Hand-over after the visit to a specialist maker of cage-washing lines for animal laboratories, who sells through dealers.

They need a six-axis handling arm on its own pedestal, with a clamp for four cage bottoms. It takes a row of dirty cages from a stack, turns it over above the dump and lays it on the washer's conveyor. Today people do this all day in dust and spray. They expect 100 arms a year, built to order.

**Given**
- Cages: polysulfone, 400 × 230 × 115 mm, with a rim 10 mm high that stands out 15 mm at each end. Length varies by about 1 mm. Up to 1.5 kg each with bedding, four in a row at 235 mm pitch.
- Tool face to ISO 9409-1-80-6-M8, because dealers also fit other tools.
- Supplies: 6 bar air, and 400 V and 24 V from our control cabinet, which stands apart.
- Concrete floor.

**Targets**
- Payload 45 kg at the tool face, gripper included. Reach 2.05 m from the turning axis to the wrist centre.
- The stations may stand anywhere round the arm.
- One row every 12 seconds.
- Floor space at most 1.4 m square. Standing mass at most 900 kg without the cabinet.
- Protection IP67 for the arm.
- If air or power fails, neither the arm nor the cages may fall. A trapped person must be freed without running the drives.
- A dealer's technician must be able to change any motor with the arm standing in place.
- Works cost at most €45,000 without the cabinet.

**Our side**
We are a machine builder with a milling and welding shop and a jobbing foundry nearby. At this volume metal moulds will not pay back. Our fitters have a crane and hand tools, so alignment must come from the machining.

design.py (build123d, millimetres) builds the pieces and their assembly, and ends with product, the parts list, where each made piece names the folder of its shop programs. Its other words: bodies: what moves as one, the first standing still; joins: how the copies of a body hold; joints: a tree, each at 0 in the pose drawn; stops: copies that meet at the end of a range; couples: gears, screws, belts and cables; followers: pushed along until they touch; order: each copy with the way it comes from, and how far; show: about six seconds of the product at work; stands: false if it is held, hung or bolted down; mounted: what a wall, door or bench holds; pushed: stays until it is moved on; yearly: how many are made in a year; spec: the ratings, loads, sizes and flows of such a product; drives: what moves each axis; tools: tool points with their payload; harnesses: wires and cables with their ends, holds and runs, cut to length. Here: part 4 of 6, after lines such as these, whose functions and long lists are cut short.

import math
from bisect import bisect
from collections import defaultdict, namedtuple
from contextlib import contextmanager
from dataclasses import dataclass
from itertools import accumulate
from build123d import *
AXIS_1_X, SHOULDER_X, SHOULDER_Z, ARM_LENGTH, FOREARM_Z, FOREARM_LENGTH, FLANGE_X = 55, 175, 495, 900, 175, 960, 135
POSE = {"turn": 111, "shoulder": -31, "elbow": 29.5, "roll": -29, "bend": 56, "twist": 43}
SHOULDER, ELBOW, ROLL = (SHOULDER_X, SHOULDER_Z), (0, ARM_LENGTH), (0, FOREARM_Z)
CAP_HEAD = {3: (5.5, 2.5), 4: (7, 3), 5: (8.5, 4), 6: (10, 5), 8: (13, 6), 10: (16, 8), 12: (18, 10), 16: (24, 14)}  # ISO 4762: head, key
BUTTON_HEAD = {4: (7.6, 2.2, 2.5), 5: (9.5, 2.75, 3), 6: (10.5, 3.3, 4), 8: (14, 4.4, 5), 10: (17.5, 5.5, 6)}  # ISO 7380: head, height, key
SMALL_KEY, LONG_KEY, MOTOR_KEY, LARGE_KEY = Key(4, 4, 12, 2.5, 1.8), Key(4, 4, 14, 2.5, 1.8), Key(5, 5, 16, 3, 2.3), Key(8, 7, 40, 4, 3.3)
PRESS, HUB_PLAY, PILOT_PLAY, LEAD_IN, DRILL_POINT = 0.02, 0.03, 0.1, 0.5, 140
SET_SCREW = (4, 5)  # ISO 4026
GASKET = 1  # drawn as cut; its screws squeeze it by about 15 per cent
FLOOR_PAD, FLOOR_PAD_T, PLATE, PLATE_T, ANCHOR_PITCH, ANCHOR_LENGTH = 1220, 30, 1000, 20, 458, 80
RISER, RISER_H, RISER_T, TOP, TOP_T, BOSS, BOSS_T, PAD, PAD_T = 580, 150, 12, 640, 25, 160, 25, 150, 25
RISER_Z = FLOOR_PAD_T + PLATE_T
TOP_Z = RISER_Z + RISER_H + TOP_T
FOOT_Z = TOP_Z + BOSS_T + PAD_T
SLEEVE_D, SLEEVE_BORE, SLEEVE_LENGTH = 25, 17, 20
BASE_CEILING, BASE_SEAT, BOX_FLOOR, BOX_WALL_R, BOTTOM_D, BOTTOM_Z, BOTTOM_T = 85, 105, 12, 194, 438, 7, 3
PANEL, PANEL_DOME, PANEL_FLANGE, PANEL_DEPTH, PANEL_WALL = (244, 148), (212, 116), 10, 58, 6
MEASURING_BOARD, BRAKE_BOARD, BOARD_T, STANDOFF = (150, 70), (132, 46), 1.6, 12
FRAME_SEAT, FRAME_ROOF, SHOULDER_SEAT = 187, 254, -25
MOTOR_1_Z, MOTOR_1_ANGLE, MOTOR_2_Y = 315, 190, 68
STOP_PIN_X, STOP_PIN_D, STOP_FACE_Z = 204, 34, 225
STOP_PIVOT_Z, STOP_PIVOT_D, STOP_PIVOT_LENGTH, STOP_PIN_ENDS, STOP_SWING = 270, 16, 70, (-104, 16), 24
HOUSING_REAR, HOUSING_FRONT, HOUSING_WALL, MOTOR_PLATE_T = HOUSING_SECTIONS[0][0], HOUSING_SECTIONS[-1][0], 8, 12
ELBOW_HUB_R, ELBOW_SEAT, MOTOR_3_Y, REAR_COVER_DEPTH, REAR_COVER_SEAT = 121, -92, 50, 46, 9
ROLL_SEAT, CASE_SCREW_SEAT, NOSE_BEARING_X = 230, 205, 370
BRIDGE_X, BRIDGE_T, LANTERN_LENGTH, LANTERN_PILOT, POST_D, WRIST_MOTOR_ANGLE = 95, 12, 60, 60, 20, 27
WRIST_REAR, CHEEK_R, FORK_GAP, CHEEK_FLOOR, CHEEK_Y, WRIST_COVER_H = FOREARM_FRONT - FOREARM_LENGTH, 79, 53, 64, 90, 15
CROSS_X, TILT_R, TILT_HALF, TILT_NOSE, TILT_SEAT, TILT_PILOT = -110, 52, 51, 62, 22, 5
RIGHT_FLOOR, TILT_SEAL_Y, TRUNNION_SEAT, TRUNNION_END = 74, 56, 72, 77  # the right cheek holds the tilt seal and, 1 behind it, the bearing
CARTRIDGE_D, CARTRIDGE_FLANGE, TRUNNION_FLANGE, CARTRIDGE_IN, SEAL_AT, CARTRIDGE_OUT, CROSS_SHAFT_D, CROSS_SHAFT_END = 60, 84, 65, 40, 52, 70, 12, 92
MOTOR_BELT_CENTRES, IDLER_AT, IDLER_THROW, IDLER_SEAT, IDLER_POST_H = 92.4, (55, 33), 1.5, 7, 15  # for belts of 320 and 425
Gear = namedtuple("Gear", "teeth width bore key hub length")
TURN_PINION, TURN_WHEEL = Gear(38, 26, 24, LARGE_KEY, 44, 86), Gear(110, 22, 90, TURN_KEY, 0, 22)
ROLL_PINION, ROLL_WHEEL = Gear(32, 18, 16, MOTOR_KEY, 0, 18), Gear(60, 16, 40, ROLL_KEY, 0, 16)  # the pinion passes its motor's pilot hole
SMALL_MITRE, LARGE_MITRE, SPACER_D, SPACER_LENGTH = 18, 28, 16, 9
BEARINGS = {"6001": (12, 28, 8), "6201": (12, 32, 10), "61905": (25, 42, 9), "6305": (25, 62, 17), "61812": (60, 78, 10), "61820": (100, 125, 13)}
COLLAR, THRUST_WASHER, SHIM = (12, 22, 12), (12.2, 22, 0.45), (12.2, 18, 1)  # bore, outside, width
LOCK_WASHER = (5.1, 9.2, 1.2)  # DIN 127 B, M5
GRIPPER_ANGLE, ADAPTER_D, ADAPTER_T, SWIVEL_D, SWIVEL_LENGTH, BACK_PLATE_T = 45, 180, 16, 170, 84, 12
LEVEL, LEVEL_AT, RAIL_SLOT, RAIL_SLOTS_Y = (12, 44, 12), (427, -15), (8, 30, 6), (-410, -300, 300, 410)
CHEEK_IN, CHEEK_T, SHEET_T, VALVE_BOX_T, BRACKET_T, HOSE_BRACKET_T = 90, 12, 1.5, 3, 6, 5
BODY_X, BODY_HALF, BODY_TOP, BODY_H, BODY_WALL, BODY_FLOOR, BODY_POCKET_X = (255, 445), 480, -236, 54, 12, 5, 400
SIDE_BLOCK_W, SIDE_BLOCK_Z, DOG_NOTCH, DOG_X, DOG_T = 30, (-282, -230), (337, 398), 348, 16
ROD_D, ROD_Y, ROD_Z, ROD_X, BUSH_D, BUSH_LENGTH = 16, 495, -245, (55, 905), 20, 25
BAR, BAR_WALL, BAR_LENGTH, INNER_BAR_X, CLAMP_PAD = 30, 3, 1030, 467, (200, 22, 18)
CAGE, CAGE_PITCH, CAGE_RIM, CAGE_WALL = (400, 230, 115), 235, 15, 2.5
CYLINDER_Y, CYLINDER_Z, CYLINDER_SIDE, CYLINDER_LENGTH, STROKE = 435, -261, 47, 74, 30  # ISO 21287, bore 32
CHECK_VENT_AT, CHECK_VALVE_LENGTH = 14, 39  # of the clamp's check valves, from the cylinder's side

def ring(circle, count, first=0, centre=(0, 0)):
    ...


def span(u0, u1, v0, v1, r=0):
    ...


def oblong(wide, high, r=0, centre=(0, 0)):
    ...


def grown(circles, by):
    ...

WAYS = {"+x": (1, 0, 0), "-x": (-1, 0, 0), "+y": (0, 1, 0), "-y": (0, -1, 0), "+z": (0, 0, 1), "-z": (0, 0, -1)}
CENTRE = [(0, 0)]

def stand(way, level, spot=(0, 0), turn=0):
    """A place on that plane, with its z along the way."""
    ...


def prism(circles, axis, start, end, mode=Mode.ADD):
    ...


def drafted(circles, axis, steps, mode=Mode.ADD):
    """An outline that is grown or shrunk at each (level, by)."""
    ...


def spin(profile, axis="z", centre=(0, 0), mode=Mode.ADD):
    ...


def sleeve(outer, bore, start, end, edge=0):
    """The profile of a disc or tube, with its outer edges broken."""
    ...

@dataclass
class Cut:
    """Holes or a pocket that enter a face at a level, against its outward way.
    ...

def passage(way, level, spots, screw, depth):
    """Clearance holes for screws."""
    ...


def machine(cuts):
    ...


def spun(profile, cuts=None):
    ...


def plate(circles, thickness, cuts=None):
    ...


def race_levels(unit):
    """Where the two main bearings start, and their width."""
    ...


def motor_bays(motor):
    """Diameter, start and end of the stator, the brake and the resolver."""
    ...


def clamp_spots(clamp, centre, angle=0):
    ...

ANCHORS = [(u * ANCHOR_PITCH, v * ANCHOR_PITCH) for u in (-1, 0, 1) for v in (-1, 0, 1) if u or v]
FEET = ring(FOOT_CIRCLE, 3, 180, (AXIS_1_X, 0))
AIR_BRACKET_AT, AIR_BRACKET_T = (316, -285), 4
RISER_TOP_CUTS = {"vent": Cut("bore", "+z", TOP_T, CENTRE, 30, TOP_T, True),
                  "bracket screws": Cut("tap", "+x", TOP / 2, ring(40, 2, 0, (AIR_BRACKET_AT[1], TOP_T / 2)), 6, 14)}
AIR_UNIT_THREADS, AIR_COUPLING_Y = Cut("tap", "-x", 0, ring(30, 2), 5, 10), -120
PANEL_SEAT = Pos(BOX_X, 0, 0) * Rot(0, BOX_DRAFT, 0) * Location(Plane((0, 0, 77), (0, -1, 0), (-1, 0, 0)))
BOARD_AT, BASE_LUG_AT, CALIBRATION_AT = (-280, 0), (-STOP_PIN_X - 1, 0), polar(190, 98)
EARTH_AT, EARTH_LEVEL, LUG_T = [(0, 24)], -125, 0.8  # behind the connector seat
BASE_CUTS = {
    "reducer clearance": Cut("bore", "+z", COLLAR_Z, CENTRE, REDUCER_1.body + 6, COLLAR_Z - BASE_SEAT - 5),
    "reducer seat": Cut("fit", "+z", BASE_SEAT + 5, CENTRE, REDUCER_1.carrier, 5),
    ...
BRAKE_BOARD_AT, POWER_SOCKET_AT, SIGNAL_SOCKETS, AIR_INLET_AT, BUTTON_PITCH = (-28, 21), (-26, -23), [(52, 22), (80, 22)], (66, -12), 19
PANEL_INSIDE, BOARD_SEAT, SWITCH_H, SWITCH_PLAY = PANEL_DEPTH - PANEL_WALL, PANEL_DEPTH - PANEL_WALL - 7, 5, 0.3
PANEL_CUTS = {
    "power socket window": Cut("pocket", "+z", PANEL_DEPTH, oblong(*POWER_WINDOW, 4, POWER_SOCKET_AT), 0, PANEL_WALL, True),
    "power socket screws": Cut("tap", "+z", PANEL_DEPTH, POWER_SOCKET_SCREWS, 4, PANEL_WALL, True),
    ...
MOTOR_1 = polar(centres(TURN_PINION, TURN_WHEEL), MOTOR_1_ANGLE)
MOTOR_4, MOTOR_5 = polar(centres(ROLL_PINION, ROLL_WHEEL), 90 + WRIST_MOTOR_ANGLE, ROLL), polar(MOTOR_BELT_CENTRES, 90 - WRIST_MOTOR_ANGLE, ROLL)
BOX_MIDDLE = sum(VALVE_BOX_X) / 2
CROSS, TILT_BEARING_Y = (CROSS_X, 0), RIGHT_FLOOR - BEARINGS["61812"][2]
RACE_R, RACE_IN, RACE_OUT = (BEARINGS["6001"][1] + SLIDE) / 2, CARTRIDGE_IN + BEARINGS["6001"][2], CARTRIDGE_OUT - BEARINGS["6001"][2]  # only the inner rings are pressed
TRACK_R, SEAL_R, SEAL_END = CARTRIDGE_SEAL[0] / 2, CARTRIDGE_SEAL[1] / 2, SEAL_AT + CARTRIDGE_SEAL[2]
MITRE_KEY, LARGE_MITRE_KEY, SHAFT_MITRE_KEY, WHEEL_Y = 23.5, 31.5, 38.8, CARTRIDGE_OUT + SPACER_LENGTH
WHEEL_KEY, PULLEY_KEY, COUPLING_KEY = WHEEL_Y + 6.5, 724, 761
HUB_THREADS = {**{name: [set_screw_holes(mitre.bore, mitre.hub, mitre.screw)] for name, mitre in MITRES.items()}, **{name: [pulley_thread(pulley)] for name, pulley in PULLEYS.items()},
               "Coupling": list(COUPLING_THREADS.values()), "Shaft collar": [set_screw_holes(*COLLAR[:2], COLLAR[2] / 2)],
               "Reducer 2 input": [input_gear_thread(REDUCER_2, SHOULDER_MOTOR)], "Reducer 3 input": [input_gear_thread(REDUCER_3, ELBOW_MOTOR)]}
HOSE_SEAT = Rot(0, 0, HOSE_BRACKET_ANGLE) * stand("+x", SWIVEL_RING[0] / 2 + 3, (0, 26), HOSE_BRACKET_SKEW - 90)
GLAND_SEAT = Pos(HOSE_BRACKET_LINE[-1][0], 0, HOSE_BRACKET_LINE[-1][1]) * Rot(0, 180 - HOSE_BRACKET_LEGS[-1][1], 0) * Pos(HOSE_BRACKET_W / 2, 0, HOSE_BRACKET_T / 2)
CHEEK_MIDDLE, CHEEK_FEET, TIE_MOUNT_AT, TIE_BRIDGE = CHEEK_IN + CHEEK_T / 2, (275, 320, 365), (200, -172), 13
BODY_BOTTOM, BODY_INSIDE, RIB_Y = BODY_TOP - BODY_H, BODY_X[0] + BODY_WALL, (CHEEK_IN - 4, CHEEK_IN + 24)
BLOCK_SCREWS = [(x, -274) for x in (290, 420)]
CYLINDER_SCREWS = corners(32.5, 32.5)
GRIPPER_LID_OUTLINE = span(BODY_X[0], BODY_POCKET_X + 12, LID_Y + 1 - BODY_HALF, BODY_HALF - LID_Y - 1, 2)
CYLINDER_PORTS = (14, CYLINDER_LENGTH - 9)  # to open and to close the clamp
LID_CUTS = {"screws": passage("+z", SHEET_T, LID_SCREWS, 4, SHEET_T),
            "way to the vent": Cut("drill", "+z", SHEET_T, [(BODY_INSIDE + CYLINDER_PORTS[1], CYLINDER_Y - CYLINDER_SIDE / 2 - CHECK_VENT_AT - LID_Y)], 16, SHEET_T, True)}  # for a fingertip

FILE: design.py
SIDE_BLOCK_OUTLINE = span(*BODY_X, -SIDE_BLOCK_W / 2, SIDE_BLOCK_W / 2)
SIDE_BLOCK_CUTS = {
    "dog notch": Cut("pocket", "+z", SIDE_BLOCK_Z[1], span(*DOG_NOTCH, -32, 32, 10), 0, 44),
    "bush seats": Cut("ream", "-x", BODY_X[0], [(0, ROD_Z)], BUSH_D, BODY_X[1] - BODY_X[0], True),
    "screws": passage("+y", SIDE_BLOCK_W / 2, BLOCK_SCREWS, 6, SIDE_BLOCK_W)}
DOG_SIZE = (CYLINDER_Y - ROD_Y - 12, 14, CYLINDER_Z - ROD_Z - 11, 13)
DOG_STEP = (-12, BODY_TOP - ROD_Z - 4)  # its tail passes under the lid
DRIVE_DOG_OUTLINE = [*span(*DOG_SIZE)[:3], (DOG_STEP[0], DOG_SIZE[3], 0), (DOG_STEP[0] - 6, DOG_STEP[1] + 6, -6), (DOG_SIZE[0], DOG_STEP[1], 0)]
DOG_CUTS = {"rod seat": Cut("fit", "+z", DOG_T, CENTRE, ROD_D + 0.04, DOG_T, True),
            "piston screw": passage("+z", DOG_T, [(CYLINDER_Y - ROD_Y, CYLINDER_Z - ROD_Z)], 8, DOG_T),
            "cross pin": Cut("ream", "+y", DOG_SIZE[3], [(0, DOG_T / 2)], 5, DOG_SIZE[3] - DOG_SIZE[2], True)}
SIDE_ROD = sleeve(ROD_D, 0, *ROD_X, LEAD_IN)
SIDE_ROD_CUTS = {"bar screw": Cut("tap", "+z", ROD_X[1], CENTRE, 8, 16), "cross pin": Cut("ream", "+y", ROD_D / 2, [(0, DOG_X + DOG_T / 2)], 5, ROD_D, True)}
INNER_BAR_CUTS = {"rod ways": Cut("drill", "-x", 0, ring(2 * ROD_Y, 2), ROD_D + 2, BAR_WALL, True), "screws": passage("-x", 0, ring(2 * CAGE_PITCH, 2), 8, BAR_WALL)}
OUTER_BAR_CUTS = {"rod screws": passage("-x", 0, ring(2 * ROD_Y, 2), 8, BAR_WALL)}
CLAMP_PAD_OUTLINE = oblong(*CLAMP_PAD[:2], 2)
BAR_BLOCK = (50, 25, INNER_BAR_X - BODY_X[1])
BAR_BLOCK_OUTLINE = oblong(*BAR_BLOCK[:2])
BAR_BLOCK_CUTS = {"screw": passage("+z", BAR_BLOCK[2], CENTRE, 8, BAR_BLOCK[2])}


def make_gripper_lid():
    return plate(GRIPPER_LID_OUTLINE, SHEET_T, LID_CUTS)


def make_side_block():
    with BuildPart() as block:
        prism(SIDE_BLOCK_OUTLINE, "z", *SIDE_BLOCK_Z)
        machine(SIDE_BLOCK_CUTS)
    return block.part


def make_drive_dog():
    return plate(DRIVE_DOG_OUTLINE, DOG_T, DOG_CUTS)


def make_side_rod():
    return spun(SIDE_ROD, SIDE_ROD_CUTS)


def clamp_bar(cuts):
    """A channel that is open to +x, for the cages' rims."""
    with BuildPart() as bar:
        prism(span(0, BAR, -BAR / 2, BAR / 2), "y", -BAR_LENGTH / 2, BAR_LENGTH / 2)
        prism(span(BAR_WALL, BAR, BAR_WALL - BAR / 2, BAR / 2 - BAR_WALL), "y", -BAR_LENGTH / 2, BAR_LENGTH / 2, Mode.SUBTRACT)
        machine(cuts)
    return bar.part


def make_inner_bar():
    return clamp_bar(INNER_BAR_CUTS)


def make_outer_bar():
    return clamp_bar(OUTER_BAR_CUTS)


def make_bar_block():
    return plate(BAR_BLOCK_OUTLINE, BAR_BLOCK[2], BAR_BLOCK_CUTS)


def make_clamp_pad():
    return plate(CLAMP_PAD_OUTLINE, CLAMP_PAD[2])


CYLINDER_THREADS = Cut("tap", "-z", 0, CYLINDER_SCREWS, 6, 12)
PISTON_THREAD = Cut("tap", "+z", DOG_X - BODY_INSIDE, CENTRE, 8, 14)
PORT_THREAD = Cut("tap", "+x", CYLINDER_SIDE / 2, [(0, CYLINDER_PORTS[1])], 9.73, 9, fine=0.907)  # G1/8


def make_cylinder_body():
    with BuildPart() as body:
        prism(oblong(CYLINDER_SIDE, CYLINDER_SIDE, 5), "z", 0, CYLINDER_LENGTH)
        spin(sleeve(12, 0, CYLINDER_SIDE / 2 - 1, CYLINDER_SIDE / 2 + 14, 1), "x", (0, CYLINDER_PORTS[0]))  # push-in fitting
        spin(sleeve(4, 0, CYLINDER_PORTS[0], CYLINDER_PORTS[1] - 7.6), "z", (CYLINDER_SIDE / 2 + 9, 0))  # pilot tube to the check valve
        spin(sleeve(32, 0, 17, 28 + STROKE), mode=Mode.SUBTRACT)
        spin(sleeve(12.1, 0, 50, CYLINDER_LENGTH), mode=Mode.SUBTRACT)
        machine({"screws": CYLINDER_THREADS, "closing port": PORT_THREAD})
    return body.part


def make_cylinder_rod():
    return spun([(0, 20), (15.95, 20), (15.95, 31), (6, 31), (6, PISTON_THREAD.level), (0, PISTON_THREAD.level)], {"thread": PISTON_THREAD})


def make_check_valve():
    """It traps the clamp's air until the pilot tube lifts it, or a fingertip presses its vent; the vent's head swivels to look up."""
    r = PORT_THREAD.d / 2
    with BuildPart() as valve:
        spin([(0, -8), (r, -8), (r, 0), (7.5, 0), (7.5, 26), (6, 28), (6, CHECK_VALVE_LENGTH), (0, CHECK_VALVE_LENGTH)])
        spin(sleeve(8, 0, 0, BODY_TOP - CYLINDER_Z, 1), "x", (0, CHECK_VENT_AT))
    return valve.part


def make_cylinder_switch():
    with BuildPart() as switch:
        prism(span(CYLINDER_SIDE / 2, CYLINDER_SIDE / 2 + 6, 10, 17), "z", 22, 48)
    return switch.part


def make_tie_mount():
    with BuildPart() as mount:
        prism(span(-5, 5, -6, TIE_BRIDGE), "z", 0, 3)
        prism(oblong(10, 12, 0, (0, TIE_BRIDGE)), "z", 0, 7)
        prism(oblong(7, 3, 0, (TIE_BRIDGE, 3.5)), "x", -5, 5, Mode.SUBTRACT)
        machine({"screw": passage("+z", 3, CENTRE, 4, 3)})
    return mount.part


def make_spirit_level():
    with BuildPart() as level:
        prism(oblong(*LEVEL[:2], 2), "z", 0, LEVEL[2] - 4)
        spin(sleeve(8, 0, 4 - LEVEL[1] / 2, LEVEL[1] / 2 - 4, 1), "y", (0, LEVEL[2] - 4))  # vial
    return level.part


def make_air_manifold():
    return plate(oblong(104, 36, 3), 50, {"screws": passage("+z", 50, ring(84, 2), 5, 50)})


def make_cage():
    """The rim's underside is z = 0."""
    long, wide, deep = CAGE
    tub = oblong(long - 2 * CAGE_RIM, wide - 16, 30)
    with BuildPart() as cage:
        drafted(tub, "z", [(10 - deep, -24), (20 - deep, -14), (0, 0)])
        prism(oblong(long, wide, 22), "z", 0, 10)
        drafted(grown(tub, -CAGE_WALL), "z", [(10 + CAGE_WALL - deep, -23), (21 - deep, -14), (10, 1)], Mode.SUBTRACT)
    return cage.part


# ---------------------------------------------------------------- standard parts
def hex_socket(key, top, depth):
    with BuildSketch(Plane.XY.offset(top)) as socket:
        RegularPolygon(key / 2, 6, major_radius=False)
    extrude(socket.sketch, amount=-depth, mode=Mode.SUBTRACT)


def make_screw(d, length):
    head, key = CAP_HEAD[d]
    with BuildPart() as screw:
        spin([(0, -length), (d / 2 - 0.5, -length), (d / 2, 0.5 - length), (d / 2, 0), (head / 2, 0), (head / 2, 0.9 * d), (head / 2 - 0.1 * d, d), (0, d)])
        hex_socket(key, d, 0.55 * d)
    return screw.part


def make_button_screw(d, length):
    head, high, key = BUTTON_HEAD[d]
    with BuildPart() as screw:
        spin([(0, -length), (d / 2 - 0.5, -length), (d / 2, 0.5 - length), (d / 2, 0), (head / 2, 0), (head / 2, 0.15 * high), (0.45 * head, 0.4 * high), (0.22 * head, high), (0, high)])
        hex_socket(key, high, 0.6 * high)
    return screw.part


def make_set_screw(d, length):
    with BuildPart() as screw:
        spin(sleeve(d, 0, -length, 0, 0.45))
        hex_socket(d / 2, 0, d / 2)
    return screw.part


def make_hexagon(flats, bore, high):
    """A nut or a standoff."""
    with BuildPart() as nut:
        with BuildSketch():
            RegularPolygon(flats / 2, 6, major_radius=False)
            Circle(bore / 2, mode=Mode.SUBTRACT)
        extrude(amount=high)
    return nut.part


def make_ring(bore, outer, width):
    """A washer, bush, dowel or stud."""
    return spun(sleeve(outer, bore, 0, width, 0.3))


def make_key(key):
    reach = (key.length - key.width) / 2
    return plate([(-reach, 0, key.width / 2), (reach, 0, key.width / 2)], key.height)


def make_anchor():
    return spun(sleeve(16, 0, -ANCHOR_LENGTH, 0, 1))


def make_bearing_ring(size, outer):
    """Balls and seals are drawn as part of the outer ring"""
    bore, outside, width = BEARINGS[size]
    split, bore = bore + 0.32 * (outside - bore), bore - PRESS / 2  # ISO 492: the bore lies under its nominal size
    r, groove = split / 2 + 0.03 * outer, 0.05 * (outside - bore)
    raceway = [(r, 0), (r, 0.3 * width), (r - groove, 0.45 * width), (r - groove, 0.55 * width), (r, 0.7 * width), (r, width)]
    if outer:
        return spun(sleeve(outside, 0, 0, width, 0.3)[1:-1] + raceway[::-1])
    return spun([(bore / 2 + 0.4, 0), *raceway, (bore / 2 + 0.4, width), (bore / 2, width - 0.4), (bore / 2, 0.4)])


def make_lip_seal(bore, outer, width):
    r, rim, wall = bore / 2, outer / 2, min(2, (outer - bore) / 8)
    return spun([(r + wall, 0), (rim, 0), (rim, width), (rim - wall, width), (rim - wall, 2), (r + 2 * wall, 2), (r + 1.25 * wall, width - 2), (r, width - 2), (r, width - 3)])


def make_o_ring(bore, cord):
    with BuildPart() as o_ring:
        Torus((bore + cord) / 2, cord / 2)
    return o_ring.part


def make_oil_plug():
    with BuildPart() as plug:
        spin([(0, -8), (5, -8), (5, 0), (7, 0), (7, 3), (0, 3)])
        hex_socket(5, 3, 5)
    return plug.part


def make_taper_plug():
    """Its taper is left off"""
    return make_set_screw(10, 8)


def make_hole_plug():
    return spun([(0, -5), (6, -5), (6, 0), (9, 0), (8, 2), (0, 2.5)])


def make_buffer(d, high):
    """A rubber buffer or cap on an M8 stud."""
    return spun([(0, -10), (4, -10), (4, 0), (d / 2, 0), (d / 2, high - 3), (d / 2 - 3, high), (0, high)])


# ---------------------------------------------------------------- frames in the pose
BASE = Pos(AXIS_1_X, 0, FOOT_Z) * Rot(0, 0, 180)
FRAME = BASE * Rot(0, 0, POSE["turn"])
ARM = FRAME * Pos(SHOULDER_X, 0, SHOULDER_Z) * Rot(0, POSE["shoulder"], 0)
HOUSING = ARM * Pos(0, 0, ARM_LENGTH) * Rot(0, POSE["elbow"], 0)
FOREARM = HOUSING * Pos(0, 0, FOREARM_Z) * Rot(POSE["roll"], 0, 0)
WRIST = FOREARM * Pos(FOREARM_LENGTH, 0, 0)
TILT = WRIST * Rot(0, POSE["bend"], 0)
TWIST = TILT * Rot(POSE["twist"], 0, 0)
TOOL = TWIST * stand("+x", FLANGE_X)
GRIPPER = TWIST * Rot(0, -GRIPPER_ANGLE, 0)
FLOOR, FLIP = Location(), Rot(180, 0, 0)


def point(frame, *at):
    return list((frame * Pos(*at or (0, 0, 0))).position)


def way(frame, towards="+z"):
    return list(Vector(*point(frame, *WAYS.get(towards, towards))) - frame.position)


# ---------------------------------------------------------------- copies, bodies and the order of assembly
# Cap screws are class 12.9. All but the two earth screws get medium threadlocker, which also seals them where they pass a wall;
# pressed outer rings in aluminium and keyed hubs get retaining compound, and metal flanges liquid sealant.
# Reducers 1 to 5 and all spur gears run in oil baths; the mitre gears and reducer 6 in fluid grease.
PLACES, BODIES, JOINS, BENCHES = defaultdict(list), defaultdict(list), [], [[]]


def copies(piece, body, *places):
    names = [f"{piece}-{len(PLACES[piece]) + k + 1}" for k in range(len(places))]
    PLACES[piece] += places
    BODIES[body] += names
    return names


def step(names, source=None, travel=40, **how):
    BENCHES[-1].append({"put": names, **({"from": source, "travel": travel} if source else {}), **how})
    return names


def fit(piece, body, places, towards=None, travel=40, pressed=None, **how):
    """Copies that come in one step, from a side of their own."""
    places = places if isinstance(places, list) else [places]
    names = step(copies(piece, body, *places), towards and way(places[0], towards), travel, **how)
    JOINS.extend([name, pressed, "press"] for name in names if pressed)
    return names


@contextmanager
def bench(name, source=None, travel=60, **how):
    """What is fitted within is built aside, and then goes on as one."""
    BENCHES.append([])
    yield
    steps = BENCHES.pop()
    BENCHES[-1].append({"group": name, "steps": steps})
    step(["@" + name], source, travel, **how)


def screws(body, frame, threads, grip, length, kind="Screw", round_=None):
    """Screws that stand round a neck come in one by one, sideways from outside."""
    piece, places = f"{kind} M{threads.d}x{length}", [frame * place for place in threads.places(grip)]
    if not round_:
        return fit(piece, body, places, "+z", length + 2)
    for place in places:
        outward = (place.position - (frame * stand(threads.way, threads.level, round_) * Pos(0, 0, grip)).position).normalized()
        fit(piece, body, place, path=[way(place, (0, 0, length + 2)), list(outward * 80)])


def oil_plugs(body, frame, threads):
    fit("Oil plug", body, [frame * place for place in threads.places()], "+z", 12)


def earth_screw(frame, thread):
    """The ring lug lies on the bare face, under the lock washer."""
    with bench(f"earth screw {len(PLACES['Earth lock washer']) + 1}", way(frame * thread.places()[0]), 12):
        screws("base", frame, thread, LUG_T + LOCK_WASHER[2], 10)
        fit("Earth lock washer", "base", frame * thread.places(LUG_T)[0], "-z", 12)


def key(size, body, shaft, d, at):
    fit(f"Key {size.width}x{size.height}x{size.length}", body, shaft * stand("+x", d / 2 - size.shaft_depth, (0, at), 90), "+z", 10)


def hub(piece, body, place, towards, travel=40, pressed=None):
    """A gear, pulley, collar or coupling that slides on, and that its set screws then hold."""
    with bench(f"{piece} {len(PLACES[piece]) + 1}", way(place, towards), travel):
        fit(piece, body, place, pressed=pressed)
        for thread in HUB_THREADS[piece]:
            fit("Set screw M{}x{}".format(*SET_SCREW), body, place * thread.places(0.5 + SET_SCREW[1] - thread.depth)[0], "+z", 30)


def motor(name, unit, fixed, turning, place):
    parts = copies(f"{name} case", fixed, place) + copies(f"{name} rotor", turning, place * Rot(0, 0, ROTOR_ANGLES.get(turning, 0)))
    step(parts + [copy for part in motor_bays(unit) for copy in copies(f"{name} {part}", fixed, place)])
    key(unit.key, turning, PLACES[f"{name} rotor"][-1], unit.shaft, unit.key_at)
    return PLACES[f"{name} rotor"][-1]


def reducer(number, unit, case, output, place, turned):
    return (copies(f"Reducer {number} case", case, place) + copies(f"Reducer {number} output", output, turned)
            + copies(f"Reducer {number} bearing", case, *[place * Pos(0, 0, z) for z in race_levels(unit)[:2]]))


def bearing(size, place, shaft, bore, towards, travel=40):
    """shaft and bore: the body and the copy that each ring is pressed on or into."""
    rings = copies(f"Bearing {size} inner ring", shaft[0], place) + copies(f"Bearing {size} outer ring", bore[0], place)
    JOINS.extend([name, seat[1], "press"] for name, seat in zip(rings, (shaft, bore)) if seat[1])
    step(rings, way(place, towards), travel)


CLAMPS = {}


def clamp_foot(name, piece, clamp, body, place, grip=0):
    CLAMPS[name] = (piece, clamp, body, place, fit(piece, body, place, "+z", 30)[0])


def clamp_cap(name, length):
    piece, clamp, body, place, _ = CLAMPS[name]
    fit(piece, body, place * Pos(0, 0, 2 * clamp.height) * FLIP, "-z", 30)
    screws(body, place, Cut("tap", "+z", 0, clamp_spots(clamp, (0, 0)), 6, 0), 2 * clamp.height, length)


def cross_shaft(body, place, mitre, holder="Cartridge", link="forearm"):
    """A cross shaft in its two bearings, with a mitre gear at the inner end."""
    large = mitre == "Large mitre gear"
    with bench(body, way(place), 85):
        case = fit(holder, link, place)[0]
        if holder == "Trunnion":
            bearing("61812", place * Pos(0, 0, TILT_BEARING_Y), (link, case), ("forearm", None), "-z")
        seal = Pos(0, 0, SEAL_AT) if large else Pos(0, 0, SEAL_END) * FLIP  # its lip faces the oil of the left cheek, or keeps the grease from the belt
        fit("Cartridge seal", link, place * seal, "+z" if large else "-z", pressed=case)
        shaft = body, fit("Pinion shaft" if large else "Cross shaft", body, place, "+z", 70)[0]
        bearing("6001", place * Pos(0, 0, CARTRIDGE_IN), shaft, (link, None), "-z")
        bearing("6001", place * Pos(0, 0, RACE_OUT), shaft, (link, None), "+z")
        fit("Gear spacer", body, place * Pos(0, 0, CARTRIDGE_OUT), "+z")
        if large:
            fit("Shim ring", body, place * Pos(0, 0, CARTRIDGE_IN - SHIM[2]), "-z")
        else:
            fit("Gear spacer", body, place * Pos(0, 0, CARTRIDGE_IN - SPACER_LENGTH), "-z")
        key(LONG_KEY, body, place, CROSS_SHAFT_D, LARGE_MITRE_KEY if large else MITRE_KEY)
        key(SMALL_KEY, body, place, CROSS_SHAFT_D, WHEEL_KEY)
        hub(mitre, body, place, "-z", pressed=large and shaft[1])
    return shaft[1]


# Where the drives stand; each pinion turns a gap to its wheel's tooth
ROLL_MESH = 90 + WRIST_MOTOR_ANGLE
TWIST_PHASE, BEND_PHASE = 180 / SMALL_MITRE, 180 / LARGE_MITRE
ROTOR_ANGLES = {"turn rotor": 270 - MOTOR_1_ANGLE + 180 / TURN_PINION.teeth, "roll rotor": ROLL_MESH + 180 + 180 / ROLL_PINION.teeth, "twist shaft": POSE["roll"] - TWIST_PHASE}
MOTORS = [FRAME * stand("-z", MOTOR_1_Z, MOTOR_1, -90), FRAME * stand("-y", MOTOR_2_Y, SHOULDER, 180), HOUSING * stand("-y", MOTOR_3_Y),
          HOUSING * stand("+x", HOUSING_FRONT, MOTOR_4), HOUSING * stand("+x", BRIDGE_X, MOTOR_5), HOUSING * stand("+x", BRIDGE_X - LANTERN_LENGTH, ROLL)]
REDUCERS = [FRAME * stand("-z", FRAME_SEAT), FRAME * stand("-y", SHOULDER_SEAT, SHOULDER), HOUSING * stand("-y", ELBOW_SEAT),
            HOUSING * stand("+x", ROLL_SEAT, ROLL), WRIST * stand("-y", CHEEK_FLOOR), TILT * stand("+x", TILT_NOSE)]
TURN_SHOULDER, ROLL_SHOULDER, BEND_SHOULDER, TWIST_SHOULDER = -38, -39, CHEEK_FLOOR - WHEEL_Y, CARTRIDGE_IN - SPACER_LENGTH - TILT_NOSE
TWIST_SEAT = Gear(SMALL_MITRE, 16, 12, LONG_KEY, 0, 16)
APEX = WRIST * stand("-x", CROSS_X)
BEND_CROSS, TWIST_CROSS, TWIST_AXLE = WRIST * stand("+y", 0, CROSS), WRIST * stand("-y", 0, CROSS), TILT * stand("-y", 0)
IDLER = TWIST_CROSS * Pos(*IDLER_AT, RIGHT_FLOOR)
STOP_PIVOT = FRAME * Pos(STOP_PIN_X, 0, STOP_PIVOT_Z)
COVER = BASE * PANEL_SEAT * Pos(0, 0, GASKET)
EARTH, COVER_EARTH = BASE * BASE_CUTS["earth screw"].places()[0], COVER * PANEL_CUTS["earth screw"].places()[0]
COVER_FACE = COVER * Pos(0, 0, PANEL_DEPTH)
MEASURING = BASE * Pos(*BOARD_AT, BOX_FLOOR + STANDOFF) * Rot(0, 0, -90)
RELEASE = COVER * Pos(*BRAKE_BOARD_AT, BOARD_SEAT - STANDOFF - BOARD_T)
AIR_UNIT = Pos(TOP / 2 + AIR_BRACKET_T, AIR_BRACKET_AT[1], TOP_Z - TOP_T + 120)
VALVE_BOX_AT = HOUSING * Pos(BOX_MIDDLE, 0, 0) * Rot(0, 0, 90)
DRUM, SWIVEL = TOOL * Pos(0, 0, ADAPTER_T), TILT * stand("+x", FLANGE_X + ADAPTER_T)
HOSE_GLAND = SWIVEL * HOSE_SEAT * GLAND_SEAT
CYLINDERS = [GRIPPER * stand("+x", BODY_INSIDE, (side * CYLINDER_Y, CYLINDER_Z), 90 + 90 * side) for side in (-1, 1)]

# Pedestal: fillet welds; the three pads are then faced and bored in one clamping, and all is painted as one
fit("Floor pad", "base", FLOOR)
fit("Anchor stud", "base", [Pos(*spot, ANCHOR_LENGTH) for spot in ANCHORS], "+z")  # bonded 125 deep in the floor, and drawn only above it
with bench("pedestal", way(FLOOR)):
    fit("Floor plate", "base", Pos(0, 0, FLOOR_PAD_T))
    for angle in range(0, 360, 90):
        wall = fit("Riser wall", "base", Rot(0, 0, angle) * stand("-y", RISER_T - RISER / 2, (0, RISER_Z)), "+y")[0]
        JOINS += [[wall, "Floor plate-1", "weld"], [wall, "Riser top-1", "weld"]]
    fit("Riser top", "base", Pos(0, 0, TOP_Z - TOP_T), "+z")
    JOINS += [[name, "Riser top-1", "weld"] for name in fit("Foot boss", "base", [Pos(*foot, TOP_Z) for foot in FEET], "+z")]
    JOINS += [[name, f"Foot boss-{k}", "weld"] for k, name in enumerate(fit("Foot pad", "base", [Pos(*foot, TOP_Z + BOSS_T) for foot in FEET], "+z"), 1)]
fit("Washer M16", "base", [Pos(*spot, RISER_Z) for spot in ANCHORS], "+z")
fit("Nut M16", "base", [Pos(*spot, RISER_Z + 3) for spot in ANCHORS], "+z")
fit("Guide sleeve", "base", [Pos(*foot, FOOT_Z - SLEEVE_LENGTH / 2) for foot in FEET[1:]], "+z")
with bench("air supply", way(FLOOR, "+x")):
    fit("Air bracket", "base", stand("+x", TOP / 2, (AIR_BRACKET_AT[1], TOP_Z - TOP_T)))
    fit("Air unit", "base", AIR_UNIT, "+x")
    screws("base", AIR_UNIT, AIR_UNIT_THREADS, AIR_BRACKET_T, 12)
screws("base", Pos(0, 0, TOP_Z - TOP_T), RISER_TOP_CUTS["bracket screws"], AIR_BRACKET_T, 14)
